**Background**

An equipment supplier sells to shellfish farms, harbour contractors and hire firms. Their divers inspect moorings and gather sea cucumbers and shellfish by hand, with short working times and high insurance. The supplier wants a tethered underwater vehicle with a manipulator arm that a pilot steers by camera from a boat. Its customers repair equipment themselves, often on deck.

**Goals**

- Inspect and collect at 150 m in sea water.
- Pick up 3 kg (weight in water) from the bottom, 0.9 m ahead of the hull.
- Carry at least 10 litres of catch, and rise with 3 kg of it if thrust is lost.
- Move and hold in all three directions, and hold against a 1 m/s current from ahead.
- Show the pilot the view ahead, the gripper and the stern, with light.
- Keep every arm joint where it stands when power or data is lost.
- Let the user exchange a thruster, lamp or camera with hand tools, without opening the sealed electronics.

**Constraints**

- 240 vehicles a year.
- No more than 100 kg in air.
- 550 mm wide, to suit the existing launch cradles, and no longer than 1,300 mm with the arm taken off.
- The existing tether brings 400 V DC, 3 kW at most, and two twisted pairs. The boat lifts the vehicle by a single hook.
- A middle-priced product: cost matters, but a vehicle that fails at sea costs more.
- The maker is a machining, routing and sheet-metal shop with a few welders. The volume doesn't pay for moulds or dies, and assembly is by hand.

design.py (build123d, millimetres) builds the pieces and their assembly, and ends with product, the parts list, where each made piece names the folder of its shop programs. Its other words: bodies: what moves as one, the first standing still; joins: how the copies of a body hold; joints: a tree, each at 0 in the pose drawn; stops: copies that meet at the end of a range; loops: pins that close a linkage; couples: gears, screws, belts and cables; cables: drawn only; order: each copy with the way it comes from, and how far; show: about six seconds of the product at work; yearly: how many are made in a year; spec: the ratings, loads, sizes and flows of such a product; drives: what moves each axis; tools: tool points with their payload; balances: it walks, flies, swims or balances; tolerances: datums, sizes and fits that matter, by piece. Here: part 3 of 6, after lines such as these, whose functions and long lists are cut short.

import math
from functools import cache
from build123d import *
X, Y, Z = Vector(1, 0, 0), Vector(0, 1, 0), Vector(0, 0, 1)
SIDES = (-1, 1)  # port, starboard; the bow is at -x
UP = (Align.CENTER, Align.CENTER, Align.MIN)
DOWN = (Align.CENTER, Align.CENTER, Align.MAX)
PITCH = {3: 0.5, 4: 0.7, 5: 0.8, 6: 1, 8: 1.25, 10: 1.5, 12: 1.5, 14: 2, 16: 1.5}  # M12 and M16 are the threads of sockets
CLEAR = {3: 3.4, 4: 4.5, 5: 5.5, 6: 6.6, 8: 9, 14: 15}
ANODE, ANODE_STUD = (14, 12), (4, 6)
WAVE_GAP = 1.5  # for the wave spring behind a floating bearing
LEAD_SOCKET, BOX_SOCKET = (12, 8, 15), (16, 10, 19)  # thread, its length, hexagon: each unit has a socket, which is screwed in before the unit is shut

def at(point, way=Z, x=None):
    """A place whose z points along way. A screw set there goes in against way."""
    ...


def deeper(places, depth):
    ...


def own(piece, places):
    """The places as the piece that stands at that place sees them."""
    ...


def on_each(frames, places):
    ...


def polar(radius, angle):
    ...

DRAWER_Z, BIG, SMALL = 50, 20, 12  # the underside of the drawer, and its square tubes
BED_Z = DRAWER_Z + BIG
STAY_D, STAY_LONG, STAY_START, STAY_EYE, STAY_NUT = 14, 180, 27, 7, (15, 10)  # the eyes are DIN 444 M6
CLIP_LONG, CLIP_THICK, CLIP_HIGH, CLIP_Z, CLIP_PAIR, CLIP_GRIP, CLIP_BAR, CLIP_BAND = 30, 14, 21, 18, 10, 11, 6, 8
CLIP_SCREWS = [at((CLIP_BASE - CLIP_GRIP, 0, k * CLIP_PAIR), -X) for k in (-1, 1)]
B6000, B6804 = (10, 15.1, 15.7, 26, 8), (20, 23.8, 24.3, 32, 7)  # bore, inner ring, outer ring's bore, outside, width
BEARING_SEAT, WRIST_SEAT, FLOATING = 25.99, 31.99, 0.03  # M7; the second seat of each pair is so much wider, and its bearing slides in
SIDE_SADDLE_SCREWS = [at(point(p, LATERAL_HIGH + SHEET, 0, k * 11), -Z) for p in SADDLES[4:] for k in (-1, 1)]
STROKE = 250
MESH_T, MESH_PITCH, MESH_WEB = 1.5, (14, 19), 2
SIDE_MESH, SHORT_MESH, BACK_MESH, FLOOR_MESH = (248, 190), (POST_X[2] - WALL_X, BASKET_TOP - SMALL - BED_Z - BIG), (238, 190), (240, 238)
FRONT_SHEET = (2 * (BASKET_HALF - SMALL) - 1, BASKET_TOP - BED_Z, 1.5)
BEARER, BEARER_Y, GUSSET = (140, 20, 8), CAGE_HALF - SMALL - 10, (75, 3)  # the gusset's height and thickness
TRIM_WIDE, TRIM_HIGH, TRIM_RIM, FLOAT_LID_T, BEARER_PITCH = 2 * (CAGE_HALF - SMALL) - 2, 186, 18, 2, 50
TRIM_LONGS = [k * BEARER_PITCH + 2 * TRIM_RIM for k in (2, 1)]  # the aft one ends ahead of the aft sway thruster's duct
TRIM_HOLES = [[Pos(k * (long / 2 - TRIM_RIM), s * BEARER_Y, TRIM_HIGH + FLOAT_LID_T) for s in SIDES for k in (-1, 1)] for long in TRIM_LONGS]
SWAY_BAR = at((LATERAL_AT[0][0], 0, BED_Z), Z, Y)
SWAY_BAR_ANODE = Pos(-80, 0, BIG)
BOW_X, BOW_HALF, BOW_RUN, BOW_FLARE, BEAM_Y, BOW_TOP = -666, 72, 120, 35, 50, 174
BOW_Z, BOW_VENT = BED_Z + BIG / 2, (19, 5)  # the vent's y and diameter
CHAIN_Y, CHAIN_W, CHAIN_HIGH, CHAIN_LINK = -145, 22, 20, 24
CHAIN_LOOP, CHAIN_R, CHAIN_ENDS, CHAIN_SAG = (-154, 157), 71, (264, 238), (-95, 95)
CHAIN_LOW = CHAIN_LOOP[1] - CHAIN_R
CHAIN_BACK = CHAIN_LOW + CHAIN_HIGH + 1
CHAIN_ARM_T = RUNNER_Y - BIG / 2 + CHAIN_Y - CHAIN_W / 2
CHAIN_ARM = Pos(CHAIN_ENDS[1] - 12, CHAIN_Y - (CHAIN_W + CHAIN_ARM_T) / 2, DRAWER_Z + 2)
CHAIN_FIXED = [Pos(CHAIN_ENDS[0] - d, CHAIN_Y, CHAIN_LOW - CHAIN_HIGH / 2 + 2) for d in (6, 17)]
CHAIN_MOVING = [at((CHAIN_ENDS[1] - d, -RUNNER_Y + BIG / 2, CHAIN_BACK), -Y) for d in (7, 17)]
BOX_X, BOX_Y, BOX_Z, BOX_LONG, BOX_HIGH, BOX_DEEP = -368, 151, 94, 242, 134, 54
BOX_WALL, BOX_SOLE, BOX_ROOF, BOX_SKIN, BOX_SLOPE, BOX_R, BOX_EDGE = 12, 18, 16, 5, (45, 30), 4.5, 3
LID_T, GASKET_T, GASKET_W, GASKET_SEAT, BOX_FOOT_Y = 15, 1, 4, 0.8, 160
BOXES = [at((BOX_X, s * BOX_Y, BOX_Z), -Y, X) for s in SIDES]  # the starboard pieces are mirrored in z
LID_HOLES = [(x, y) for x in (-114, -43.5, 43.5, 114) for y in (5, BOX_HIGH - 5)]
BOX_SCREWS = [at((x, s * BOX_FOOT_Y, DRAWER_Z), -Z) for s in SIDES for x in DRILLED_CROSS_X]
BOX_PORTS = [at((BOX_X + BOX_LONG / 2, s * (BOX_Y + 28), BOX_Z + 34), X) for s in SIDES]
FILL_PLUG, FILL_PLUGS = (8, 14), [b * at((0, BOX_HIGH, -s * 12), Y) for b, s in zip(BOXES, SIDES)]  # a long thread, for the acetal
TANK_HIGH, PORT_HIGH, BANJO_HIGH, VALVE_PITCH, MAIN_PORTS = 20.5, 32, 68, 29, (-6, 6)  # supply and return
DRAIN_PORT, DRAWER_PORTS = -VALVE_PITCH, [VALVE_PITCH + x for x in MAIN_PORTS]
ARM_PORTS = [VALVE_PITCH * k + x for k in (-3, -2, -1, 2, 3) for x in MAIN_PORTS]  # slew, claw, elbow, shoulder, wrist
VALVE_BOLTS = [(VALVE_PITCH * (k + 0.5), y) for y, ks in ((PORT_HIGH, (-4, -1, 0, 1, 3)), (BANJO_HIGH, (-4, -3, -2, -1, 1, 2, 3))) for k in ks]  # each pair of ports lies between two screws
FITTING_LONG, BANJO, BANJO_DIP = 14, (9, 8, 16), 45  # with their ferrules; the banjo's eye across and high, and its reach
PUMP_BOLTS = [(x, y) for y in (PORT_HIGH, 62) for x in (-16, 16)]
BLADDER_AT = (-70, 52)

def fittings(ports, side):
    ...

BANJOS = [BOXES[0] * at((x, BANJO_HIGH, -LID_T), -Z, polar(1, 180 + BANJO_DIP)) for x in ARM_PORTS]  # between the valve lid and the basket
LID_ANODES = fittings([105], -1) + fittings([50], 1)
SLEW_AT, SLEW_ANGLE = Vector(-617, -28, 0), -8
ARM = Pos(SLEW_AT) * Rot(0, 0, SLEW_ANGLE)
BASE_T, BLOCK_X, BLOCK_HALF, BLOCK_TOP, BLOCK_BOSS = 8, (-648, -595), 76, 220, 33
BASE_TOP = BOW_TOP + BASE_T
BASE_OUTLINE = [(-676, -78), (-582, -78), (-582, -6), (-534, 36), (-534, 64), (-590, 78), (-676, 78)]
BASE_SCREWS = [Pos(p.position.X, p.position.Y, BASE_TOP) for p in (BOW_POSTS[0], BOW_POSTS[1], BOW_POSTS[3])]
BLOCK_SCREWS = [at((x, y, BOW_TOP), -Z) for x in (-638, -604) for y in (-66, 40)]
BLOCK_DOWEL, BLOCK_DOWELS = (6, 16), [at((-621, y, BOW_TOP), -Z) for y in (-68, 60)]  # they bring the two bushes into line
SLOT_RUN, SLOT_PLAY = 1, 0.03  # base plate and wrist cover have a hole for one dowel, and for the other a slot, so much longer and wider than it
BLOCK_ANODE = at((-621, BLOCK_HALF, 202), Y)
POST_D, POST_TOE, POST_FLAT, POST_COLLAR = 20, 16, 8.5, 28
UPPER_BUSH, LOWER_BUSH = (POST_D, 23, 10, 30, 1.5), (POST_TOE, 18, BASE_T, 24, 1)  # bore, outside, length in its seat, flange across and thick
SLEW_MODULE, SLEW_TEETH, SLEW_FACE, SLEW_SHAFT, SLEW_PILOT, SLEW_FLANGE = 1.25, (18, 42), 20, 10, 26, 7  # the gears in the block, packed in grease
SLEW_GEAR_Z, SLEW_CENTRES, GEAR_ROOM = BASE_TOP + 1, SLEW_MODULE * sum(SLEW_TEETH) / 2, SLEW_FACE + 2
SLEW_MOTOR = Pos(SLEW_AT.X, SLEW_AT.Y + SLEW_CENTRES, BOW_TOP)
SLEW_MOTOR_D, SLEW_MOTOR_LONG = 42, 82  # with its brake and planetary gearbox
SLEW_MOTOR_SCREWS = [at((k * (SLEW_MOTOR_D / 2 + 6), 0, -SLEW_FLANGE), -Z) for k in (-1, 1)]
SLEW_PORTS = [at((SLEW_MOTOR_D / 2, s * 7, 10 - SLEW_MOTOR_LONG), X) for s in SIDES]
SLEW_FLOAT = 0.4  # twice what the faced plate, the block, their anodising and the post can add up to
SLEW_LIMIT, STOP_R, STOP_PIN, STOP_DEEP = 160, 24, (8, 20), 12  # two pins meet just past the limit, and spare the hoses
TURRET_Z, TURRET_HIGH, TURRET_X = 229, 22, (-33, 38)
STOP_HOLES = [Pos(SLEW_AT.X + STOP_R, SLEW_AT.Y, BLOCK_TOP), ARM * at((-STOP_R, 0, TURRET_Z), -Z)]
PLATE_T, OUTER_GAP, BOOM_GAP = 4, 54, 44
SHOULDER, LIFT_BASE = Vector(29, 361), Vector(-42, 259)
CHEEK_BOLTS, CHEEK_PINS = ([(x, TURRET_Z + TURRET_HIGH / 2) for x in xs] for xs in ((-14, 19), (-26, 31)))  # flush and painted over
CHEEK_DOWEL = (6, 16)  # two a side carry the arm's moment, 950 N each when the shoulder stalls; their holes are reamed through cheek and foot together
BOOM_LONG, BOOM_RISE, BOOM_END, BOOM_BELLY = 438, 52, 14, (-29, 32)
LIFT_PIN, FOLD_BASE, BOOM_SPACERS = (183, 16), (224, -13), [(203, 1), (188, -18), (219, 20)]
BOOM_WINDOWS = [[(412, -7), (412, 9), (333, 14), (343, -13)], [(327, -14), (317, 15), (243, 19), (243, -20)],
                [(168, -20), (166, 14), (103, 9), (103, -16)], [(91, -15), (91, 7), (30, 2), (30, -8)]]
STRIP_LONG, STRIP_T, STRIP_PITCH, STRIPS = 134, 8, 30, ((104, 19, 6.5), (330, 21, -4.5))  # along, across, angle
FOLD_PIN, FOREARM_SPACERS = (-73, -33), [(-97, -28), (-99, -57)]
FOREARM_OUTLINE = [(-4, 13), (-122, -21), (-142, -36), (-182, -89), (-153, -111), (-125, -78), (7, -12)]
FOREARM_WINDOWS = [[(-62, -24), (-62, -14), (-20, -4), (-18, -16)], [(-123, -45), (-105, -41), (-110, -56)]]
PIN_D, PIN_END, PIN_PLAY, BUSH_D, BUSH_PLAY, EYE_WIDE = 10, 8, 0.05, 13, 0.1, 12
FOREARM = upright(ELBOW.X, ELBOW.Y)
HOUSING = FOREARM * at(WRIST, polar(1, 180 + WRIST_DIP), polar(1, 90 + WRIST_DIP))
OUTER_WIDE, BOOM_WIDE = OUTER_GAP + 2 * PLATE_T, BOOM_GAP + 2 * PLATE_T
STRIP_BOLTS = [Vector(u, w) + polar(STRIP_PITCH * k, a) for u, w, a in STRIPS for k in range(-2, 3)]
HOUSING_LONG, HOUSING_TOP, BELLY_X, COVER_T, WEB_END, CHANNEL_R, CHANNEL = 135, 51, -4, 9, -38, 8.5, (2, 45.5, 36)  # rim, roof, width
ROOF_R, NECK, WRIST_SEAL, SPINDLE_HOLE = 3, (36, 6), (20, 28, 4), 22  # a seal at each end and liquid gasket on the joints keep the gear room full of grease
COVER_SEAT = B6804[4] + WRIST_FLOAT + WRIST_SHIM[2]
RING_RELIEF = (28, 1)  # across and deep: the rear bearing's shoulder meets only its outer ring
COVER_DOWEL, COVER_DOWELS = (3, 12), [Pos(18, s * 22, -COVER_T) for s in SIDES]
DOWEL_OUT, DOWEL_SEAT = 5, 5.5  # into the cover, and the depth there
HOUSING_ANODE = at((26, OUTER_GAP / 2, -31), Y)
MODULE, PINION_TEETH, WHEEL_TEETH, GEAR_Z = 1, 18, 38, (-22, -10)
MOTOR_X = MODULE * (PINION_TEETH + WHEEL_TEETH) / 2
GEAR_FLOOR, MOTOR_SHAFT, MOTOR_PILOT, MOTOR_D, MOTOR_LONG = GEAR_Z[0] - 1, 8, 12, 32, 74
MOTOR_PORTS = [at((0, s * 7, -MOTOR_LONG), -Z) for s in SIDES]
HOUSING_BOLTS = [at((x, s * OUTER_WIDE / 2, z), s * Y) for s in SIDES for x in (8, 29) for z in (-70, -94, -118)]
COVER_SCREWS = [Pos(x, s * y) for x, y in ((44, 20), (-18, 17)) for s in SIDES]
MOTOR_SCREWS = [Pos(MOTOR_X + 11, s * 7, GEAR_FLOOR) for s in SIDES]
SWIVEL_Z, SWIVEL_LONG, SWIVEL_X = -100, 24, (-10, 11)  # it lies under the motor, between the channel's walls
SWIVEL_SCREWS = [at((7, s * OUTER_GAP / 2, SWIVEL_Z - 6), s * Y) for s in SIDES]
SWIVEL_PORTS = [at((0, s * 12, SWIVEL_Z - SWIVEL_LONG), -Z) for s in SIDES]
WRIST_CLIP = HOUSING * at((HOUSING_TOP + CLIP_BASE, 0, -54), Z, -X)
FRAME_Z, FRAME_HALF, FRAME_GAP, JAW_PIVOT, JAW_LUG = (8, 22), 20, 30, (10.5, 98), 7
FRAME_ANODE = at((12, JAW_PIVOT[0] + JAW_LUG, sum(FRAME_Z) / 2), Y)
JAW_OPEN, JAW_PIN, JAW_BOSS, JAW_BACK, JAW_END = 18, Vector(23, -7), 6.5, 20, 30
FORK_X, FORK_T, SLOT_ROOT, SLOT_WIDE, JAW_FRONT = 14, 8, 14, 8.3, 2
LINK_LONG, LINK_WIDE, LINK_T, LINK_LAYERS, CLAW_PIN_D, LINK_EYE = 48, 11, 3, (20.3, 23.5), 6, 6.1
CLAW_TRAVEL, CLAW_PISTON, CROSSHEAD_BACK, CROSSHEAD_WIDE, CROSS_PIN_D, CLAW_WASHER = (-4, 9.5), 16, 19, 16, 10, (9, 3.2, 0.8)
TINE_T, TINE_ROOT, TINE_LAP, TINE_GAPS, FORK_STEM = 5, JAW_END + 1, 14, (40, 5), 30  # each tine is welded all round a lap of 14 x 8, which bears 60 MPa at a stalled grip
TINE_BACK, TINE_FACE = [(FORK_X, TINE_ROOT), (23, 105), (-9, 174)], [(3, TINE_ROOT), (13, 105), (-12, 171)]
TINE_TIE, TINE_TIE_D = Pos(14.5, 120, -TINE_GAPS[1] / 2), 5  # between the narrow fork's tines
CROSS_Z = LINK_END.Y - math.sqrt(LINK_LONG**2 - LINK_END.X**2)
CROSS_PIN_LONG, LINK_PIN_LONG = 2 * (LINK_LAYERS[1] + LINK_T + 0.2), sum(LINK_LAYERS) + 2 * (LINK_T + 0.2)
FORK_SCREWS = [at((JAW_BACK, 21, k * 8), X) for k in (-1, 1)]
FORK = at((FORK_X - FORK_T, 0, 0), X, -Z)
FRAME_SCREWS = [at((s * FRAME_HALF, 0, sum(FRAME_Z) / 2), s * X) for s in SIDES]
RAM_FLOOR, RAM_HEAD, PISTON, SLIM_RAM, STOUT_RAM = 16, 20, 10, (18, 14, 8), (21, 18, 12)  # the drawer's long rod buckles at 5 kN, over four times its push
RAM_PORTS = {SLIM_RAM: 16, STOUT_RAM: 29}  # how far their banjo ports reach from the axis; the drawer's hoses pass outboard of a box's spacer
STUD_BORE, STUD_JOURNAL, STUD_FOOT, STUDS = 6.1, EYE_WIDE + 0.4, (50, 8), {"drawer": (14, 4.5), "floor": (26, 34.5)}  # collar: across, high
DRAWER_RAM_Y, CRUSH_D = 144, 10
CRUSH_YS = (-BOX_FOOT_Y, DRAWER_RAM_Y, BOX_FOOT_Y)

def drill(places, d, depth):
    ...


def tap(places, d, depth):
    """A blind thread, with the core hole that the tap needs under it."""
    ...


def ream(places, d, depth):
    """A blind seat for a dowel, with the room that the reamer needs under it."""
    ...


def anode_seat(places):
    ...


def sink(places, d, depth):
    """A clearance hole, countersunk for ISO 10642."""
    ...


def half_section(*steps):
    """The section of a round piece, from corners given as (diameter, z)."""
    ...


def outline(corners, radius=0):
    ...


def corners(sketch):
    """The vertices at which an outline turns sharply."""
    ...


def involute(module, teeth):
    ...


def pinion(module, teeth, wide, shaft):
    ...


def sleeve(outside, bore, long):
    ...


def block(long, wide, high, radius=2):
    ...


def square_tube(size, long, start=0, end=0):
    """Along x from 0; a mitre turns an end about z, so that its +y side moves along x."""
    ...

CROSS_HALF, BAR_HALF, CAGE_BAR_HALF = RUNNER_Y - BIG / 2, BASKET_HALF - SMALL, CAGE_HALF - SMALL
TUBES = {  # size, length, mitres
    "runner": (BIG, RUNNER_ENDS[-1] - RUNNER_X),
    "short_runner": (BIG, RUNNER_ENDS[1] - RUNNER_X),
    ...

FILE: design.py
def make_tube(name):
    return square_tube(*TUBES[name])


def make_bow_tube():
    with BuildPart() as p:
        add(make_tube("bow_tube"))
        drill([Pos(BOW_HALF + BOW_VENT[0], 0, BIG / 2)], BOW_VENT[1], BIG / 2)
    return p.part


def make_drilled_cross_tube():
    with BuildPart() as p:
        add(make_tube("cross_tube"))
        drill([Pos(CROSS_HALF + y, 0, BIG / 2) for y in CRUSH_YS], CRUSH_D + 0.1, BIG)
    return p.part


def make_crush_sleeve():
    """Welded into a cross tube and dressed flush, so that a screw clamps through solid metal."""
    return sleeve(CRUSH_D, CLEAR[6], BIG)


def make_bow_post():
    high = BOW_TOP - BED_Z - BIG
    with BuildPart() as p:
        Box(BIG, BIG, high, align=UP)
        tap([Pos(0, 0, high)], 6, 14)
    return p.part


def mesh_grid(size):
    """The diamonds of a panel: their width and height, and how many stand in a row and in a column."""
    across, along = MESH_PITCH
    shrink = 1 - MESH_WEB * math.hypot(across, along) / (across * along)
    return (across * shrink, along * shrink), (int((size[0] - 12) / across - 0.5), int((size[1] - 12) / (along / 2)) - 1)


def mesh_spots(size):
    (columns, rows), (across, along) = mesh_grid(size)[1], MESH_PITCH
    return [((i + j % 2 / 2 - (columns - 0.5) / 2) * across, (j - (rows - 1) / 2) * along / 2) for j in range(rows) for i in range(columns)]


def mesh_panel(size):
    w, h = (v / 2 for v in mesh_grid(size)[0])
    diamonds = [Wire.make_polygon([(x - w, y), (x, y + h), (x + w, y), (x, y - h)]) for x, y in mesh_spots(size)]
    with BuildPart() as p:
        add(Solid.extrude(Face(Wire.make_rect(*size), diamonds), MESH_T * Z), clean=False)
    return p.part


def make_side_mesh():
    return mesh_panel(SIDE_MESH)


def make_short_mesh():
    return mesh_panel(SHORT_MESH)


def make_back_mesh():
    return mesh_panel(BACK_MESH)


def make_floor_mesh():
    return mesh_panel(FLOOR_MESH)


def make_front_sheet():
    """It stands on the cross tube, notched round the bow beams."""
    with BuildPart() as p:
        with BuildSketch():
            Rectangle(*FRONT_SHEET[:2], align=(Align.CENTER, Align.MIN))
            with GridLocations(2 * BEAM_Y, 0, 2, 1):
                RectangleRounded(BIG + 1, 2 * BIG + 1, 2, mode=Mode.SUBTRACT)
        extrude(amount=FRONT_SHEET[2])
    return p.part


def make_sway_bar():
    with BuildPart() as p:
        Box(2 * BAR_HALF, BIG, BIG, align=UP)
        sink(own(SWAY_BAR, SIDE_SADDLE_SCREWS[:2]), 5, BIG)
        anode_seat([SWAY_BAR_ANODE])
    return p.part


def make_float_bearer():
    with BuildPart() as p:
        Box(*BEARER, align=DOWN)
        drill([Pos(k * BEARER_PITCH, 0) for k in (-1, 0, 1)], 6, BEARER[2])
    return p.part


def make_gusset():
    with BuildPart() as p:
        extrude(outline([(0, 0), (BEARER[0], 0), (BEARER[0], BEARER[2]), (0, GUSSET[0])]), GUSSET[1] / 2, both=True)
    return p.part


def make_trim_float(k):
    with BuildPart() as p:
        Box(TRIM_LONGS[k], TRIM_WIDE, TRIM_HIGH, align=UP)
        drill(deeper(TRIM_HOLES[k], FLOAT_LID_T), 14, TRIM_HIGH)
    return p.part


def make_float_lid(k):
    """Four screws draw it down on the foam, and take the float's lift to the bearers."""
    with BuildPart() as p:
        add(block(TRIM_LONGS[k], TRIM_WIDE, FLOAT_LID_T))
        drill(deeper(TRIM_HOLES[k], TRIM_HIGH), CLEAR[6], FLOAT_LID_T)
    return p.part


def make_chain_arm():
    with BuildPart() as p:
        Box(24, CHAIN_ARM_T, CHAIN_BACK + 8 - CHAIN_ARM.position.Z, align=UP)
        drill(own(CHAIN_ARM, CHAIN_MOVING), CLEAR[4], CHAIN_ARM_T)
    return p.part


def chain_path():
    """From the foot of the loop, up round it, and aft to the end on the drawer."""
    (x, z), top = CHAIN_LOOP, CHAIN_LOOP[1] + CHAIN_R
    with BuildLine() as path:
        ThreePointArc((x, CHAIN_LOW), (x - CHAIN_R, z), (x, top))
        FilletPolyline((x, top), (CHAIN_SAG[0], top), (CHAIN_SAG[1], CHAIN_BACK), (CHAIN_ENDS[1], CHAIN_BACK), radius=150)
    return Wire(path.edges())


CHAIN_AT = at((0, CHAIN_Y, 0), -Y, X)
CHAIN_ROOM = 16
CHAIN_INSERTS = own(CHAIN_AT, deeper(CHAIN_MOVING, CHAIN_ARM_T))


def chain_run(path):
    count = round(path.length / CHAIN_LINK)
    spots = [path @ (k / count) for k in range(count + 1)]
    links = [Pos((a + b) / 2) * Rot(0, 0, math.degrees(math.atan2((b - a).Y, (b - a).X))) for a, b in zip(spots, spots[1:])]
    long = path.length / count
    with BuildPart() as p:
        with BuildSketch():
            with Locations(*links):
                Rectangle(long - 2.5, CHAIN_HIGH)
            with Locations(*spots[1:-1]):
                Circle(CHAIN_HIGH / 2 - 0.5)
        extrude(amount=CHAIN_W / 2, both=True)
        with BuildSketch():
            with Locations(*links):
                Rectangle(long + 4, CHAIN_ROOM)
        extrude(amount=CHAIN_ROOM / 2, both=True, mode=Mode.SUBTRACT)
    return p.part


def make_lower_chain():
    with BuildPart() as p:
        add(chain_run(Edge.make_line((CHAIN_LOOP[0] + 2, CHAIN_LOW), (CHAIN_ENDS[0], CHAIN_LOW))))
        drill(own(CHAIN_AT, CHAIN_FIXED), CLEAR[4], 3)
        drill(deeper(own(CHAIN_AT, CHAIN_FIXED), -CHAIN_HIGH), 8, 6)
    return p.part


def make_upper_chain():
    with BuildPart() as p:
        add(chain_run(chain_path()))
        with Locations(at((CHAIN_LOOP[0] - 3, CHAIN_LOW, 0), X, Y)):
            Box(CHAIN_HIGH - 1, CHAIN_W, 3, align=UP)
            Box(CHAIN_ROOM - 0.4, CHAIN_ROOM - 0.4, STROKE + 30, align=UP)
            Box(CHAIN_ROOM - 2, CHAIN_ROOM - 2, STROKE + 30, align=UP, mode=Mode.SUBTRACT)
        with Locations(*CHAIN_INSERTS):
            Cylinder(3.5, 4, align=DOWN)
        drill(CHAIN_INSERTS, 4, 4)
    return p.part


# ==== Hydraulic boxes =============================================================================================
def box_room(high=BOX_HIGH - BOX_ROOF, wider=0):
    half, low, high = BOX_LONG / 2 - BOX_WALL + wider, BOX_SOLE - wider, high + wider
    return outline([(-half, low), (half, low), (half, high), (-half, high)], 8.5 + wider)


def box_rim():
    return outline([(s * BOX_LONG / 2, y) for s, y in ((-1, 0), (1, 0), (1, BOX_HIGH), (-1, BOX_HIGH))], BOX_R)


@cache
def make_valve_box():
    knee = BOX_HIGH - BOX_SLOPE[0]
    with BuildPart() as p:
        extrude(box_rim(), BOX_DEEP)
        fillet(p.edges().group_by(Axis.Z)[-1], BOX_EDGE)
        with BuildSketch(Plane((0, knee, BOX_DEEP), X, (0, -BOX_SLOPE[0], BOX_SLOPE[1]))):  # the bevel, with its rounded ends
            with Locations((0, -BOX_EDGE)):
                Rectangle(BOX_LONG + 2, BOX_HIGH, align=(Align.CENTER, Align.MIN))
            RectangleRounded(BOX_LONG, BOX_HIGH, BOX_EDGE, align=(Align.CENTER, Align.MAX), mode=Mode.SUBTRACT)
        extrude(amount=BOX_HIGH, both=True, mode=Mode.SUBTRACT)
        extrude(box_room(knee - 3), BOX_DEEP - BOX_SKIN, mode=Mode.SUBTRACT)
        extrude(box_room(), BOX_DEEP - BOX_SLOPE[1], mode=Mode.SUBTRACT)
        extrude(box_room(wider=GASKET_W + 0.2), GASKET_SEAT, mode=Mode.SUBTRACT)
        tap([at((x, y, 0), -Z) for x, y in LID_HOLES], 4, 12)
        tap(own(BOXES[0], deeper(BOX_SCREWS[:2], BOX_Z - DRAWER_Z)), 6, 13)
        drill(own(BOXES[0], BOX_PORTS[:1]), BOX_SOCKET[0], BOX_WALL)
        drill(own(BOXES[0], FILL_PLUGS[:1]), FILL_PLUG[0], BOX_ROOF)
    return p.part


def make_pump_box():
    with BuildPart() as p:
        add(make_valve_box())
        mirror(about=Plane.XY, mode=Mode.REPLACE)
    return p.part

def box_lid(ports, to_tank, bolts, side):
    """The lid is the manifold: ports on its face run to fittings in its lower edge, or straight through to banjos."""
    face = lambda spots: [at((x, y, 0), -side * Z) for x, y in spots]
    edge = lambda xs: own(BOXES[side > 0], fittings(xs, side))
    with BuildPart() as p:
        extrude(box_rim(), LID_T, dir=side * Z)
        sink(deeper([at((x, y, 0), side * Z) for x, y in LID_HOLES], -LID_T), 4, LID_T)
        drill(edge([*ports, DRAIN_PORT]), 5, 8)
        drill(edge([*ports, DRAIN_PORT]), 5 - PITCH[5], PORT_HIGH + 3)
        drill(face([(x, PORT_HIGH) for x in ports] + [(x, TANK_HIGH) for x in to_tank]), 3, LID_T / 2)
        tap(face(bolts), 4, 9.5)
        anode_seat(own(BOXES[side > 0], [LID_ANODES[side > 0]]))
        if side > 0:
            drill(face([BLADDER_AT]), 12, LID_T)
        else:
            tap(own(BOXES[0], BANJOS), 5, 8)
            drill(own(BOXES[0], BANJOS), 3, LID_T)
    return p.part


def make_valve_lid():
    return box_lid([*MAIN_PORTS, *DRAWER_PORTS], [DRAIN_PORT], VALVE_BOLTS, -1)


def make_pump_lid():
    return box_lid(MAIN_PORTS, [DRAIN_PORT, MAIN_PORTS[1]], PUMP_BOLTS, 1)


def make_box_gasket():
    """Lies in the box's recess, and is squeezed by a fifth when the lid seats on its rim."""
    with BuildPart() as p:
        with BuildSketch():
            add(box_room(wider=GASKET_W))
            add(box_room(), mode=Mode.SUBTRACT)
        extrude(amount=GASKET_T / 2, both=True)
    return p.part


def make_box_spacer():
    return sleeve(12, CLEAR[6], BOX_Z - BED_Z)


def make_valve_bank():
    with BuildPart() as p:
        with Locations((0, 48, 0)):
            Box(212, 50, 12, align=UP)
        with Locations(*[(VALVE_PITCH * k, 50, 12) for k in range(-3, 4) if k]):
            Box(20, 62, 32, align=UP)
        drill([Pos(x, y, 12) for x, y in VALVE_BOLTS], CLEAR[4], 12)
        drill([at((x, y, 0), -Z) for y, xs in ((PORT_HIGH, [*MAIN_PORTS, *DRAWER_PORTS]), (BANJO_HIGH, ARM_PORTS)) for x in xs], 3, 8)
    return p.part


def make_power_pack():
    with BuildPart() as p:
        with Locations((0, 47, 0)):
            Box(44, 46, 42, align=DOWN)
        with Locations(at((22, 48, -23), X)):
            Cylinder(21, 78, align=UP)
        drill([at((x, y, -42), -Z) for x, y in PUMP_BOLTS], CLEAR[4], 42)
        drill([Pos(x, PORT_HIGH) for x in MAIN_PORTS], 3, 12)
    return p.part


def make_bladder():
    with BuildPart() as p:
        revolve(half_section((6, 10), (12, 10), (12, 0), (20, 0), (20, -4), (50, -6), (58, -14), (58, -36), (48, -44), (0, -44), (0, -42), (47, -42), (54, -35), (54, -15), (48, -8), (6, -7)), Axis.Z)
    return p.part


def make_banjo():
    """An eye with its sealing rings, and a tail with the hose's ferrule."""
    across, high, reach = BANJO
    with BuildPart() as p:
        Cylinder(across / 2, high, align=UP)
        with Locations(at((0, 0, high / 2), X)):
            Cylinder(3.25, reach, align=UP)
            Cylinder(1, reach, align=UP, mode=Mode.SUBTRACT)
        drill([Pos(0, 0, high)], 5.1, high)
    return p.part


def make_banjo_bolt():
    high, end = BANJO[1], -5
    with BuildPart() as p:
        revolve(half_section((2, end), (5, end), (5, 2.5), (4.2, 2.5), (4.2, high - 2.5), (5, high - 2.5), (5, high), (8.5, high), (8.5, high + 3.5), (0, high + 3.5), (0, high - 2), (2, high - 2)), Axis.Z)
        drill([at((2.5, 0, high / 2), X)], 2, 2.5)
        socket(high + 3.5, 4, 2.5)
    return p.part


# ==== Arm =========================================================================================================
BASE_AT, BLOCK_AT = Pos(SLEW_AT.X, SLEW_AT.Y, BOW_TOP), Pos(SLEW_AT.X, SLEW_AT.Y, BASE_TOP)


def dowel_slot(centre, d):
    """It points along y, at the other dowel."""
    with BuildSketch(Plane(origin=centre)) as slot:
        SlotOverall(d + SLOT_RUN, d + SLOT_PLAY, rotation=90)
    return slot.sketch.face()


def base_plate_slot():
    return dowel_slot(BLOCK_DOWELS[1].position - BASE_AT.position, BLOCK_DOWEL[0])


def make_base_plate():
    with BuildPart() as p:
        extrude(outline([(x - SLEW_AT.X, y - SLEW_AT.Y) for x, y in BASE_OUTLINE], 5), BASE_T)
        extrude(base_plate_slot(), BASE_T, mode=Mode.SUBTRACT)
        drill([Pos(0, 0, BASE_T)], LOWER_BUSH[1], BASE_T)
        drill(own(BASE_AT, BLOCK_DOWELS[:1]), BLOCK_DOWEL[0], BASE_T)
        drill(own(BASE_AT, BASE_SCREWS), CLEAR[6], BASE_T)
        drill(own(BASE_AT, BLOCK_SCREWS), CLEAR[5], BASE_T)
        drill([Pos(0, SLEW_CENTRES, BASE_T)], SLEW_PILOT, BASE_T)
        drill(own(BASE_AT, deeper(on_each([SLEW_MOTOR], SLEW_MOTOR_SCREWS), SLEW_FLANGE)), 4, BASE_T)
    return p.part


def make_slew_block():
    high = BLOCK_TOP - BASE_TOP
    with BuildPart() as p:
        with BuildSketch() as plan:
            with Locations((sum(BLOCK_X) / 2 - SLEW_AT.X, -SLEW_AT.Y)):
                RectangleRounded(BLOCK_X[1] - BLOCK_X[0], 2 * BLOCK_HALF, 2)
            with BuildSketch():  # swells aft round the wheel
                Circle(BLOCK_BOSS)
                Rectangle(BLOCK_BOSS, 2 * BLOCK_BOSS, align=(Align.MIN, Align.CENTER), mode=Mode.INTERSECT)
            fillet(corners(plan), 8)
        extrude(amount=high)
        for y, teeth in zip((SLEW_CENTRES, 0), SLEW_TEETH):
            drill([at((0, y, 0), -Z)], SLEW_MODULE * (teeth + 2) + 2, GEAR_ROOM)
        drill([Pos(0, 0, high)], UPPER_BUSH[1], high)
        ream(own(BLOCK_AT, STOP_HOLES[:1]), STOP_PIN[0], STOP_DEEP)
        ream(own(BLOCK_AT, deeper(BLOCK_DOWELS, BASE_T)), BLOCK_DOWEL[0], BLOCK_DOWEL[1] - BASE_T + 1)
        tap(own(BLOCK_AT, deeper(BLOCK_SCREWS, BASE_T)), 5, 14)
        anode_seat(own(BLOCK_AT, [BLOCK_ANODE]))
    return p.part


def make_slew_motor():
    with BuildPart() as p:
        Cylinder(SLEW_MOTOR_D / 2, SLEW_MOTOR_LONG, align=DOWN)
        with BuildSketch():
            SlotOverall(SLEW_MOTOR_D + 24, SLEW_MOTOR_D)
        extrude(amount=-SLEW_FLANGE)
        with Locations((0, 0, -SLEW_MOTOR_LONG)):
            Box(SLEW_MOTOR_D / 2, 26, 20, align=(Align.MIN, Align.CENTER, Align.MIN))
        Cylinder(SLEW_PILOT / 2 - 0.02, BASE_T - 1, align=UP)
        drill([Pos(0, 0, BASE_T)], SLEW_SHAFT + 0.1, BASE_T + 16)
        drill(SLEW_MOTOR_SCREWS, CLEAR[4], SLEW_FLANGE)
        drill(SLEW_PORTS, 5, 8)
    return p.part


def make_slew_pinion():
    return pinion(SLEW_MODULE, SLEW_TEETH[0], SLEW_FACE, SLEW_SHAFT)


def wheel_bore():
    with BuildSketch() as bore:
        Circle(POST_D / 2)
        with Locations((-POST_FLAT - 0.04, 0)):
            Rectangle(5, POST_D, align=(Align.MAX, Align.CENTER), mode=Mode.SUBTRACT)
    return bore.face()


def make_slew_wheel():
    with BuildPart() as p:
        extrude(involute(SLEW_MODULE, SLEW_TEETH[1]), SLEW_FACE, dir=Z)
        extrude(wheel_bore(), SLEW_FACE, dir=Z, mode=Mode.SUBTRACT)
    return p.part


def flanged_bush(bore, outside, long, flange, thick, play=0.05):
    """Pressed in as far as its flange, which lies on z = 0."""
    bore += play
    with BuildPart() as p:
        revolve(half_section((bore, -long), (outside - 0.6, -long), (outside + 0.06, 0.6 - long), (outside + 0.06, 0), (flange, 0), (flange, thick), (bore, thick)), Axis.Z)
    return p.part


def make_boom_bush():
    """Its bore allows for the press and for swelling."""
    return flanged_bush(PIN_D, BUSH_D, 8, 18, 0.7, BUSH_PLAY)


POST_END, POST_TAP, POST_PIN_Z = BOW_TOP - LOWER_BUSH[4] - SLEW_FLOAT, 13, TURRET_Z + 12
POST_STEP, FLAT_END = SLEW_GEAR_Z + 0.5, SLEW_GEAR_Z + SLEW_FACE + 0.2


def make_slew_post():
    top, collar, journal, toe = TURRET_Z + TURRET_HIGH, BLOCK_TOP + UPPER_BUSH[4], POST_D - 0.03, POST_TOE - 0.03
    with BuildPart() as p:
        revolve(half_section((0, POST_END), (toe - 1, POST_END), (toe, POST_END + 0.5), (toe, POST_STEP), (journal - 2, POST_STEP), (journal, POST_STEP + 1), (journal, collar), (POST_COLLAR, collar),
                             (POST_COLLAR, TURRET_Z), (POST_D - 0.02, TURRET_Z), (POST_D - 0.02, top - 0.5), (POST_D - 1, top), (0, top)), Axis.Z)
        with Locations((-POST_FLAT, 0, POST_STEP)):
            Box(5, POST_D, FLAT_END - POST_STEP, align=(Align.MAX, Align.CENTER, Align.MIN), mode=Mode.SUBTRACT)
        tap([at((0, 0, POST_END), -Z)], 6, POST_TAP)
        drill([at((0, POST_D / 2, POST_PIN_Z), Y)], 5, POST_D)
    return p.part


def make_turret_foot():
    flanks = lambda spots: [at((x, s * OUTER_GAP / 2, z - TURRET_Z), s * Y) for x, z in spots for s in SIDES]
    with BuildPart() as p:
        with Locations((sum(TURRET_X) / 2, 0)):
            Box(TURRET_X[1] - TURRET_X[0], OUTER_GAP, TURRET_HIGH, align=UP)
        drill([Pos(0, 0, TURRET_HIGH)], POST_D, TURRET_HIGH)
        drill([at((0, OUTER_GAP / 2, POST_PIN_Z - TURRET_Z), Y)], 5, OUTER_GAP)
        ream(own(ARM * Pos(0, 0, TURRET_Z), STOP_HOLES[1:]), STOP_PIN[0], STOP_DEEP)
        tap(flanks(CHEEK_BOLTS), 4, 14)
        ream(flanks(CHEEK_PINS), CHEEK_DOWEL[0], CHEEK_DOWEL[1] - PLATE_T)
    return p.part


def cheek(side):
    back, nose = SHOULDER.X + BOOM_END, 13
    with BuildPart() as p:
        with BuildSketch():
            with BuildLine():
                Polyline(SHOULDER + X * BOOM_END, (back, TURRET_Z), (-34, TURRET_Z), LIFT_BASE + polar(nose, 225))
                ThreePointArc([LIFT_BASE + polar(nose, a) for a in (225, 175, 125)])
                ThreePointArc(LIFT_BASE + polar(nose, 125), (-4, 314), SHOULDER + polar(BOOM_END, 165))
                ThreePointArc([SHOULDER + polar(BOOM_END, a) for a in (165, 90, 0)])
            make_face()
            add(outline([(-30, 260), (19, 260), (19, 316)], 2), mode=Mode.SUBTRACT)
        extrude(amount=PLATE_T)
        drill([Pos(c.X, c.Y, PLATE_T) for c in (SHOULDER, LIFT_BASE)], PIN_END, PLATE_T)
        drill([Pos(x, z, PLATE_T) for x, z in CHEEK_PINS], CHEEK_DOWEL[0], PLATE_T)
        sink([at((x, z, PLATE_T * (side < 0)), -side * Z) for x, z in CHEEK_BOLTS], 4, PLATE_T)
    return p.part


def make_cheek():
    return cheek(-1)


def make_starboard_cheek():
    return cheek(1)


def make_boom_plate():
    top = lambda spots: [Pos(*tuple(s)[:2], PLATE_T) for s in spots]
    with BuildPart() as p:
        with BuildSketch():
            with BuildLine():
                for s, belly in zip((-1, 1), BOOM_BELLY):
                    ThreePointArc((0, s * BOOM_END), (BOOM_LONG / 2, belly), (BOOM_LONG, s * BOOM_END))
                ThreePointArc((0, BOOM_END), (-BOOM_END, 0), (0, -BOOM_END))
                ThreePointArc((BOOM_LONG, BOOM_END), (BOOM_LONG + BOOM_END, 0), (BOOM_LONG, -BOOM_END))
            make_face()
            add([outline(w, 3) for w in BOOM_WINDOWS], mode=Mode.SUBTRACT)
        extrude(amount=PLATE_T)
        drill(top([(0, 0), (BOOM_LONG, 0)]), BUSH_D, PLATE_T)
        drill(top([LIFT_PIN, FOLD_BASE]), PIN_END, PLATE_T)
        drill(top(BOOM_SPACERS), CLEAR[4], PLATE_T)
        drill(top(STRIP_BOLTS), CLEAR[3], PLATE_T)
    return p.part


def make_boom_strip():
    with BuildPart() as p:
        with BuildSketch():
            Rectangle(STRIP_LONG, BOOM_GAP)
            with GridLocations(64, 0, 2, 1):
                RectangleRounded(54, 18, 6, mode=Mode.SUBTRACT)
        extrude(amount=STRIP_T / 2, both=True)
        tap([at((STRIP_PITCH * k, s * BOOM_GAP / 2, 0), s * Y) for k in range(-2, 3) for s in SIDES], 3, 8)
    return p.part


def make_forearm_plate():
    top = lambda spots: [Pos(*s, PLATE_T) for s in spots]
    with BuildPart() as p:
        with BuildSketch() as side:
            add(outline(FOREARM_OUTLINE))
            fillet([v for v in side.vertices() if v.X < -BOOM_END], 5)
            Circle(BOOM_END)
            add([outline(w, 2) for w in FOREARM_WINDOWS], mode=Mode.SUBTRACT)
        extrude(amount=PLATE_T)
        drill(top([(0, 0), FOLD_PIN]), PIN_END, PLATE_T)
        drill(top(FOREARM_SPACERS + [tuple(b.position)[:2] for b in own(FOREARM, on_each([HOUSING], HOUSING_BOLTS[:6]))]), CLEAR[4], PLATE_T)
    return p.part


def axle(d, long, thread, depth):
    """A pin or spacer with a thread in each end, about its middle."""
    with BuildPart() as p:
        Cylinder(d / 2, long)
        chamfer(p.edges().filter_by(GeomType.CIRCLE), 0.3)
        tap([at((0, 0, s * long / 2), s * Z) for s in SIDES], thread, depth)
    return p.part


AXLES = {  # diameter, length, thread, its depth
    "boom_spacer": (8, BOOM_GAP, 4, 10),
    "forearm_spacer": (8, OUTER_GAP, 4, 10),
    "jaw_pin": (CLAW_PIN_D - PIN_PLAY, 2 * FRAME_HALF, 3, 8),
    "link_pin": (CLAW_PIN_D + 0.03, LINK_PIN_LONG, 3, 8),
}


def make_axle(name):
    return axle(*AXLES[name])


PINS = {  # diameter and length of the middle, and of the whole with its thinner ends; thread, its depth
    "long_pin": (PIN_D - PIN_PLAY, OUTER_GAP, PIN_END - PIN_PLAY, OUTER_WIDE - 0.4, 5, 12),
    "short_pin": (PIN_D - PIN_PLAY, BOOM_GAP, PIN_END - PIN_PLAY, BOOM_WIDE - 0.4, 5, 12),
    "cross_pin": (CROSS_PIN_D + 0.03, 2 * LINK_LAYERS[0] - 0.2, CLAW_PIN_D, CROSS_PIN_LONG, 3, 8),
}


def make_pin(name):
    """The end screws clamp a plate against each shoulder, or keep the links on."""
    d, middle, end_d, long, thread, depth = PINS[name]
    with BuildPart() as p:
        add(axle(end_d, long, thread, depth))
        half = [(d, middle / 2 - 0.3), (d - 0.6, middle / 2), (end_d - 0.5, middle / 2)]
        revolve(half_section(*half, *[(across, -z) for across, z in half[::-1]]), Axis.Z)
    return p.part


def make_long_sleeve():
    return sleeve(PIN_D + 4, PIN_D + 0.1, (OUTER_GAP - EYE_WIDE) / 2 - 0.2)


def make_short_sleeve():
    return sleeve(PIN_D + 4, PIN_D + 0.1, (BOOM_GAP - EYE_WIDE) / 2 - 0.2)


def make_stud(kind):
    across, high = STUDS[kind]
    foot = [(STUD_FOOT[0], 0), STUD_FOOT, (across, STUD_FOOT[1])] if kind == "floor" else [(across, 0)]
    with BuildPart() as p:
        revolve(half_section((STUD_BORE, 0), *foot, (across, high), (PIN_D - PIN_PLAY, high), (PIN_D - PIN_PLAY, high + STUD_JOURNAL), (STUD_BORE, high + STUD_JOURNAL)), Axis.Z)
    return p.part


def ram_eye():
    with Locations(Rot(90, 0, 0)):
        Cylinder(PIN_D / 2 + 4, EYE_WIDE)
        Cylinder(PIN_D / 2, EYE_WIDE, mode=Mode.SUBTRACT)


def ram_port(size, z):
    root = size[1] / 2 + 1
    with Locations(at((root, 0, z), X)):
        Cylinder(3, RAM_PORTS[size] - root, align=UP)


def ram_barrel(body, _, size):
    outside, bore, _ = size
    with BuildPart() as p:
        revolve(half_section((0, 6), (8, 6), (outside, 12), (outside, body - RAM_HEAD), (bore, body - RAM_HEAD), (bore, RAM_FLOOR), (0, RAM_FLOOR)), Axis.Z)
        ram_eye()
        ram_port(size, RAM_FLOOR + 3)
    return p.part


def ram_head(outside, bore, rod_d):
    """From the barrel's end."""
    with BuildPart() as p:
        revolve(half_section((outside, -8), (outside + 2, -8), (outside + 2, RAM_HEAD - 5), (outside - 3, RAM_HEAD), (rod_d + 0.05, RAM_HEAD), (rod_d + 0.05, 0), (outside, 0)), Axis.Z)
        ram_port((outside, bore, rod_d), 5)
    return p.part


def ram_rod(_, shut, size):
    back, (_, bore, rod_d) = RAM_FLOOR - shut, size
    with BuildPart() as p:
        revolve(half_section((0, back), (bore - 0.05, back), (bore - 0.05, back + PISTON), (rod_d, back + PISTON), (rod_d, -12), (8, -6), (0, -6)), Axis.Z)
        ram_eye()
    return p.part


# ==== Wrist and claw ==============================================================================================
def housing_section():
    half = OUTER_GAP / 2
    with BuildSketch() as section:
        add(outline([(BELLY_X, -half), (HOUSING_TOP, -half), (HOUSING_TOP, half), (BELLY_X, half)]))
        fillet(section.vertices().group_by(Axis.X)[-1], ROOF_R)
        with Locations((BELLY_X, 0)):
            Circle(half)
    return section.face()


def make_wrist_housing():
    rim, roof, wide = CHANNEL
    with BuildPart() as p:
        extrude(Pos(0, 0, -HOUSING_LONG) * housing_section(), HOUSING_LONG - COVER_T, dir=Z)
        with Locations((rim, 0, WEB_END)):
            Box(60, 2 * OUTER_GAP, HOUSING_LONG, align=(Align.MAX, Align.CENTER, Align.MAX), mode=Mode.SUBTRACT)
        with BuildSketch(Plane.YZ.offset(roof)) as channel:
            with Locations((0, WEB_END)):
                Rectangle(wide, HOUSING_LONG, align=(Align.CENTER, Align.MAX))
            fillet(channel.vertices().group_by(Axis.Y)[-1], CHANNEL_R)
        extrude(amount=rim - roof, mode=Mode.SUBTRACT)
        with BuildSketch(Plane.XY.offset(GEAR_FLOOR)):
            Circle(MODULE * WHEEL_TEETH / 2 + 2)
            with Locations((MOTOR_X, 0)):
                Circle(17.5)
        extrude(amount=-GEAR_FLOOR, mode=Mode.SUBTRACT)
        drill([Pos(0, 0, GEAR_FLOOR)], WRIST_SEAT, B6804[4])
        drill([Pos(0, 0, GEAR_FLOOR - B6804[4])], *RING_RELIEF)
        drill([at((0, 0, WEB_END - CHANNEL_R), -Z)], WRIST_SEAL[1], CHANNEL_R + WRIST_SEAL[2])
        drill([Pos(0, 0, GEAR_FLOOR)], SPINDLE_HOLE, GEAR_FLOOR - WEB_END + 1)
        drill([Pos(MOTOR_X, 0, GEAR_FLOOR)], MOTOR_PILOT, GEAR_FLOOR - WEB_END)
        drill(MOTOR_SCREWS, CLEAR[3], GEAR_FLOOR - WEB_END)
        tap(deeper(COVER_SCREWS, COVER_T), 3, 9)
        ream(COVER_DOWELS, COVER_DOWEL[0], COVER_DOWEL[1] - DOWEL_OUT)
        anode_seat([HOUSING_ANODE])
        drill(deeper(HOUSING_BOLTS, PLATE_T), 4, (OUTER_GAP - wide) / 2)
        sink(SWIVEL_SCREWS, 3, (OUTER_GAP - wide) / 2)
        drill(own(HOUSING, deeper(on_each([WRIST_CLIP], CLIP_SCREWS), CLIP_GRIP)), 3, HOUSING_TOP - roof)
    return p.part


def wrist_cover_slot():
    return dowel_slot(COVER_DOWELS[1].position, COVER_DOWEL[0])


def make_wrist_cover():
    with BuildPart() as p:
        extrude(housing_section(), COVER_T, dir=-Z)
        Cylinder(NECK[0] / 2, NECK[1], align=UP)
        drill([at((0, 0, -COVER_T), -Z)], WRIST_SEAT + FLOATING, COVER_SEAT)
        drill([Pos(0, 0, NECK[1])], *WRIST_SEAL[1:])
        drill([Pos(0, 0, NECK[1])], SPINDLE_HOLE, NECK[1] + COVER_T)
        ream([at(COVER_DOWELS[0].position, -Z)], COVER_DOWEL[0], DOWEL_SEAT)
        extrude(wrist_cover_slot(), DOWEL_SEAT, mode=Mode.SUBTRACT)
        drill(COVER_SCREWS, CLEAR[3], COVER_T)
    return p.part


SPINDLE_BACK, SPINDLE_TAP, SPINDLE_BORE, CLAW_STEM = WEB_END - 1, 15, 7, 12


def make_wrist_spindle():
    """The seals' lands are thinner than the bearings' seats, so that the rings pass them."""
    d, land, end, rear, front = B6804[0], B6804[0] - 0.04, FRAME_Z[1] - 1, GEAR_FLOOR - B6804[4], B6804[4] - COVER_T
    with BuildPart() as p:
        revolve(half_section((0, SPINDLE_BACK), (d - 1, SPINDLE_BACK), (land, SPINDLE_BACK + 0.5), (land, rear - 0.5), (d, rear), (d, GEAR_FLOOR), (23, GEAR_FLOOR), (23, -COVER_T),
                             (d, -COVER_T), (d, front), (land, front + 0.5), (land, end - 0.5), (d - 1, end), (0, end)), Axis.Z)
        extrude(Pos(0, 0, GEAR_Z[0]) * involute(MODULE, WHEEL_TEETH), GEAR_Z[1] - GEAR_Z[0], dir=Z)
        tap([at((0, 0, SPINDLE_BACK), -Z)], 12, SPINDLE_TAP)
        drill([Pos(0, 0, end)], SPINDLE_BORE, end - SPINDLE_BACK)
        drill(FRAME_SCREWS[:1], 5, 2 * FRAME_HALF)
    return p.part


def make_wrist_pinion():
    return pinion(MODULE, PINION_TEETH, GEAR_Z[1] - GEAR_Z[0], MOTOR_SHAFT)


def make_wrist_motor():
    with BuildPart() as p:
        Cylinder(MOTOR_D / 2, MOTOR_LONG, align=DOWN)
        with Locations(*[(0, s * (CHANNEL[2] / 2 - CHANNEL_R + MOTOR_D / 2)) for s in SIDES]):  # its face is relieved for the channel's round corners
            Box(MOTOR_D, MOTOR_D, 4, align=DOWN, mode=Mode.SUBTRACT)
        Cylinder(MOTOR_PILOT / 2 - 0.02, 4, align=UP)
        drill([Pos(0, 0, 4)], MOTOR_SHAFT + 0.1, 20)
        drill(own(Pos(MOTOR_X, 0, GEAR_FLOOR), MOTOR_SCREWS), 3, 8)
        drill(MOTOR_PORTS, 5, 8)
    return p.part


CLAW_BORE = (-78, -78 + PISTON + CLAW_TRAVEL[1] - CLAW_TRAVEL[0])


def make_claw_barrel():
    with BuildPart() as p:
        revolve(half_section((0, SWIVEL_Z - 16), (10, SWIVEL_Z - 16), (10, SWIVEL_Z + 0.3), (CLAW_PISTON + 4, SWIVEL_Z + 0.3), (CLAW_PISTON + 4, SPINDLE_BACK), (12, SPINDLE_BACK), (12, SPINDLE_BACK + CLAW_STEM),
                             (6.05, SPINDLE_BACK + CLAW_STEM), (6.05, CLAW_BORE[1]), (CLAW_PISTON, CLAW_BORE[1]), (CLAW_PISTON, CLAW_BORE[0]), (0, CLAW_BORE[0])), Axis.Z)
    return p.part


CLAW_ROD_END = CROSS_Z - CROSSHEAD_BACK + 8


def make_claw_rod():
    back = CLAW_BORE[0] - CLAW_TRAVEL[0]
    with BuildPart() as p:
        revolve(half_section((0, back), (CLAW_PISTON - 0.05, back), (CLAW_PISTON - 0.05, back + PISTON), (6, back + PISTON), (6, CLAW_ROD_END), (0, CLAW_ROD_END)), Axis.Z)
    return p.part


SWIVEL_TAPS = deeper(SWIVEL_SCREWS, (OUTER_GAP - CHANNEL[2]) / 2)


def make_claw_swivel():
    with BuildPart() as p:
        with Locations((sum(SWIVEL_X) / 2, 0, SWIVEL_Z)):
            Box(SWIVEL_X[1] - SWIVEL_X[0], CHANNEL[2] - 0.06, SWIVEL_LONG, align=DOWN)
        drill([Pos(0, 0, SWIVEL_Z)], 10.05, 16)
        drill(SWIVEL_TAPS, 3, 9)
        drill(SWIVEL_PORTS, 5, 7)
    return p.part


def make_claw_frame():
    (y, z), half = JAW_PIVOT, JAW_PIVOT[0] + JAW_LUG
    with BuildPart() as p:
        with BuildSketch(Plane.YZ) as side:
            add(outline([(-half, FRAME_Z[0]), (half, FRAME_Z[0]), (half, z + JAW_LUG), (-half, z + JAW_LUG)]))
            fillet(side.vertices().group_by(Axis.Y)[-1], JAW_LUG)
            with Locations((0, CROSS_Z + sum(CLAW_TRAVEL) / 2)):
                SlotCenterToCenter(CLAW_TRAVEL[1] - CLAW_TRAVEL[0] + 1, CROSS_PIN_D + 0.4, rotation=90, mode=Mode.SUBTRACT)
            with Locations((0, z - 21)):
                SlotOverall(18, 14, rotation=90, mode=Mode.SUBTRACT)
        extrude(amount=FRAME_HALF, both=True)
        with BuildSketch(Plane.XZ) as gap:
            with Locations((0, FRAME_Z[1])):
                Rectangle(FRAME_GAP, 2 * z, align=(Align.CENTER, Align.MIN))
            fillet(gap.vertices().group_by(Axis.Y)[0], 4.2)
        extrude(amount=half, both=True, mode=Mode.SUBTRACT)
        drill([Pos(0, 0, FRAME_Z[1])], B6804[0], FRAME_Z[1])
        drill([at((FRAME_HALF, s * y, z), X) for s in SIDES], CLAW_PIN_D, 2 * FRAME_HALF)
        sink(FRAME_SCREWS, 5, FRAME_HALF)
        anode_seat([FRAME_ANODE])
    return p.part


def make_crosshead():
    with BuildPart() as p:
        with Locations((0, 0, -CROSSHEAD_BACK)):
            Box(FRAME_GAP - 9, CROSSHEAD_WIDE, CROSSHEAD_BACK + CROSSHEAD_WIDE / 2, align=UP)
        tap([at((0, 0, -CROSSHEAD_BACK), -Z)], 6, 10)
        drill([at((FRAME_GAP / 2, 0, 0), X)], CROSS_PIN_D, FRAME_GAP)
    return p.part


def make_claw_link():
    with BuildPart() as p:
        with BuildSketch():
            SlotCenterPoint((LINK_LONG / 2, 0), (0, 0), LINK_WIDE)
        extrude(amount=LINK_T)
        drill([Pos(x, 0, LINK_T) for x in (0, LINK_LONG)], LINK_EYE, LINK_T)
    return p.part


def make_jaw():
    with BuildPart() as p:
        with BuildSketch():
            add(outline([JAW_PIN - JAW_BOSS * X, JAW_PIN + polar(JAW_BOSS, 25), (JAW_BACK, 14), (JAW_BACK, JAW_END), (JAW_FRONT, JAW_END), (JAW_FRONT, 14), (14, 4)]))
            with Locations(JAW_PIN):
                Circle(JAW_BOSS)
        extrude(amount=FRAME_HALF, both=True)
        with BuildSketch():
            Circle(JAW_LUG)
            add(outline([polar(JAW_LUG, 253), JAW_PIN + polar(JAW_BOSS - 0.1, 253), (15, 8), (JAW_FRONT, JAW_END), polar(JAW_LUG, 163)]))
        extrude(amount=FRAME_GAP / 2 - 0.1, both=True)
        with Locations(JAW_PIN):
            Cylinder(JAW_BOSS, LINK_LAYERS[1] - 0.2, align=UP)
        with Locations((FORK_X, SLOT_ROOT)):
            Box(SLOT_WIDE, JAW_END, 3 * FRAME_HALF, align=(Align.MAX, Align.MIN, Align.CENTER), mode=Mode.SUBTRACT)
        drill([Pos(0, 0, FRAME_HALF), Pos(JAW_PIN.X, JAW_PIN.Y, 30)], CLAW_PIN_D, 60)
        sink(FORK_SCREWS, 4, 25)
    return p.part


def fork(*edge):
    """The plate that joins two tines, and is screwed into the jaw's slot; edge is half its outline, from the root."""
    with BuildPart() as p:
        extrude(outline([*edge, *[(-x, y) for x, y in edge[::-1]]]), FORK_T)
        drill(own(FORK, FORK_SCREWS), 4, 20)
    return p.part


def make_wide_fork():
    half = TINE_GAPS[0] / 2
    return fork((half, SLOT_ROOT + 0.5), (half, TINE_ROOT + TINE_LAP))


def make_narrow_fork():
    """Its two tines stand in a notch, between prongs."""
    half, notch, end = FORK_STEM / 2, TINE_GAPS[1] / 2 + TINE_T, TINE_ROOT + TINE_LAP
    return fork((half, SLOT_ROOT + 0.5), (half, TINE_ROOT), (notch + 4, end), (notch, end), (notch, TINE_ROOT))


def make_tine_tie():
    with BuildPart() as p:
        Cylinder(TINE_TIE_D / 2, TINE_GAPS[1], align=UP)
    return p.part


def make_tine():
    with BuildPart() as p:
        with BuildSketch():
            with BuildLine():
                ThreePointArc(TINE_BACK)
                ThreePointArc(TINE_FACE)
                Line(TINE_BACK[0], TINE_FACE[0])
                SagittaArc(TINE_FACE[-1], TINE_BACK[-1], 1.8)
            make_face()
        extrude(amount=TINE_T)
    return p.part


# ==== Standard parts ==============================================================================================
def socket(z, across, deep):
    with BuildSketch() as hexagon:
        RegularPolygon(across / 2, 6, major_radius=False)
    extrude(Pos(0, 0, z) * hexagon.sketch, deep, dir=-Z, mode=Mode.SUBTRACT)


@cache
def screw(kind, d, long):
    tip = [(0, -long), (0.8 * d, -long), (d, 0.1 * d - long)]
    cap, button = {3: 5.5, 4: 7, 5: 8.5, 6: 10}[d], 1.9 * d
    head = {"ISO4762": [(d, 0), (cap, 0), (cap, 0.9 * d), (cap - 0.2 * d, d)],
            "ISO7380": [(d, 0), (button, 0), (button, 0.08 * d), (0.9 * button, 0.24 * d), (0.77 * d, 0.55 * d)],
            "ISO10642": [(d, -0.62 * d), (2.24 * d, 0)]}[kind]
    with BuildPart() as p:
        revolve(half_section(*tip, *head, (0, head[-1][1])), Axis.Z)
        socket(head[-1][1], d * (0.8 if kind == "ISO4762" else 0.6), 0.4 * d)
    return p.part

def nut(d, across, high, collar=0):
    with BuildPart() as p:
        with BuildSketch():
            RegularPolygon(across / 2, 6, major_radius=False)
        extrude(amount=high)
        if collar:
            Cylinder(0.45 * across, high + collar, align=UP)
        Cylinder(d / 2, high + collar, align=UP, mode=Mode.SUBTRACT)
    return p.part


def rod(d, long, align=DOWN, edge=0.3):
    with BuildPart() as p:
        Cylinder(d / 2, long, align=align)
        chamfer(p.edges().filter_by(GeomType.CIRCLE), edge)
    return p.part


def ring(bore, cord):
    with BuildPart() as p:
        Torus((bore + cord) / 2, cord / 2)
    return p.part


def fitting(thread, long, across, body, bore):
    """A gland, socket, sensor or hose fitting: a thread below z = 0, a hexagon, and a round body of (diameter, height)."""
    with BuildPart() as p:
        Cylinder(thread / 2, long, align=DOWN)
        with BuildSketch():
            RegularPolygon(across / 2, 6, major_radius=False)
        extrude(amount=3.5)
        revolve(half_section((0, 3.5), (0.8 * across, 3.5), (0.8 * across, 0.25 * body[1] + 2.7), (body[0], 0.25 * body[1] + 2.7), (body[0], 0.8 * body[1] + 0.8), (0.72 * body[0], body[1]), (0, body[1])), Axis.Z)
        if bore:
            drill([Pos(0, 0, body[1])], bore, body[1] + long)
    return p.part


def circlip(outside, inside, thick, lug_r, lug_d):
    """A ring with a gap, and a lug for the pliers on each side of it."""
    with BuildPart() as p:
        with BuildSketch():
            Circle(outside / 2)
            Circle(inside / 2, mode=Mode.SUBTRACT)
            with PolarLocations(lug_r, 2, -25, 100):
                Circle(lug_d / 2)
                Circle(lug_d / 5, mode=Mode.SUBTRACT)
            add(outline([(0, 0), polar(outside, -10), polar(outside, 10)]), mode=Mode.SUBTRACT)
        extrude(amount=thick)
    return p.part


def make_anode():
    (across, high), (stud, long) = ANODE, ANODE_STUD
    with BuildPart() as p:
        revolve(half_section((0, -long), (stud, -long), (stud, 0), (across, 0), (across, high - 2), (across - 4, high), (0, high)), Axis.Z)
        socket(high, 4, 3)
    return p.part


def wave_spring(seat):
    with BuildPart() as p:
        for a in range(15, 360, 15):
            with BuildSketch(Plane.XZ.rotated((0, 0, a))):
                with Locations((seat / 2 - 1.1, WAVE_GAP / 2 + (WAVE_GAP / 2 - 0.05) * math.sin(math.radians(3 * a)))):
                    Rectangle(1.8, 0.3)
        loft()
    return p.part


def lip_seal(shaft, seat, wide):
    return sleeve(seat + 0.1, shaft, wide)


def make_plug(d, long):
    with BuildPart() as p:
        revolve(half_section((0, -long), (d, -long), (d, 0), (d + 5, 0), (d + 5, 2.5), (d + 3, 3.5), (0, 3.5)), Axis.Z)
        socket(3.5, d / 2, 5)
    return p.part


def make_stay_eye():
    with BuildPart() as p:
        with Locations(Rot(0, 90, 0)):
            Cylinder(7, STAY_EYE)
        with Locations((0, 0, 5)):
            Cylinder(3, 35, align=UP)
        with Locations(Rot(0, 90, 0)):
            Cylinder(3.03, STAY_EYE, mode=Mode.SUBTRACT)
    return p.part


def ball_row(bore, outside, wide, play=0):
    with Locations((0, 0, wide / 2)):
        Torus((bore + outside) / 4, 0.14 * (outside - bore) + play, mode=Mode.SUBTRACT if play else Mode.ADD)


def inner_ring(bore, inner, _, outside, wide):
    with BuildPart() as p:
        add(sleeve(inner, bore, wide))
        ball_row(bore, outside, wide, 0.05)
    return p.part


def outer_ring(bore, inner, gap, outside, wide):
    with BuildPart() as p:
        add(sleeve(outside, gap, wide))
        ball_row(bore, outside, wide)
    return p.part
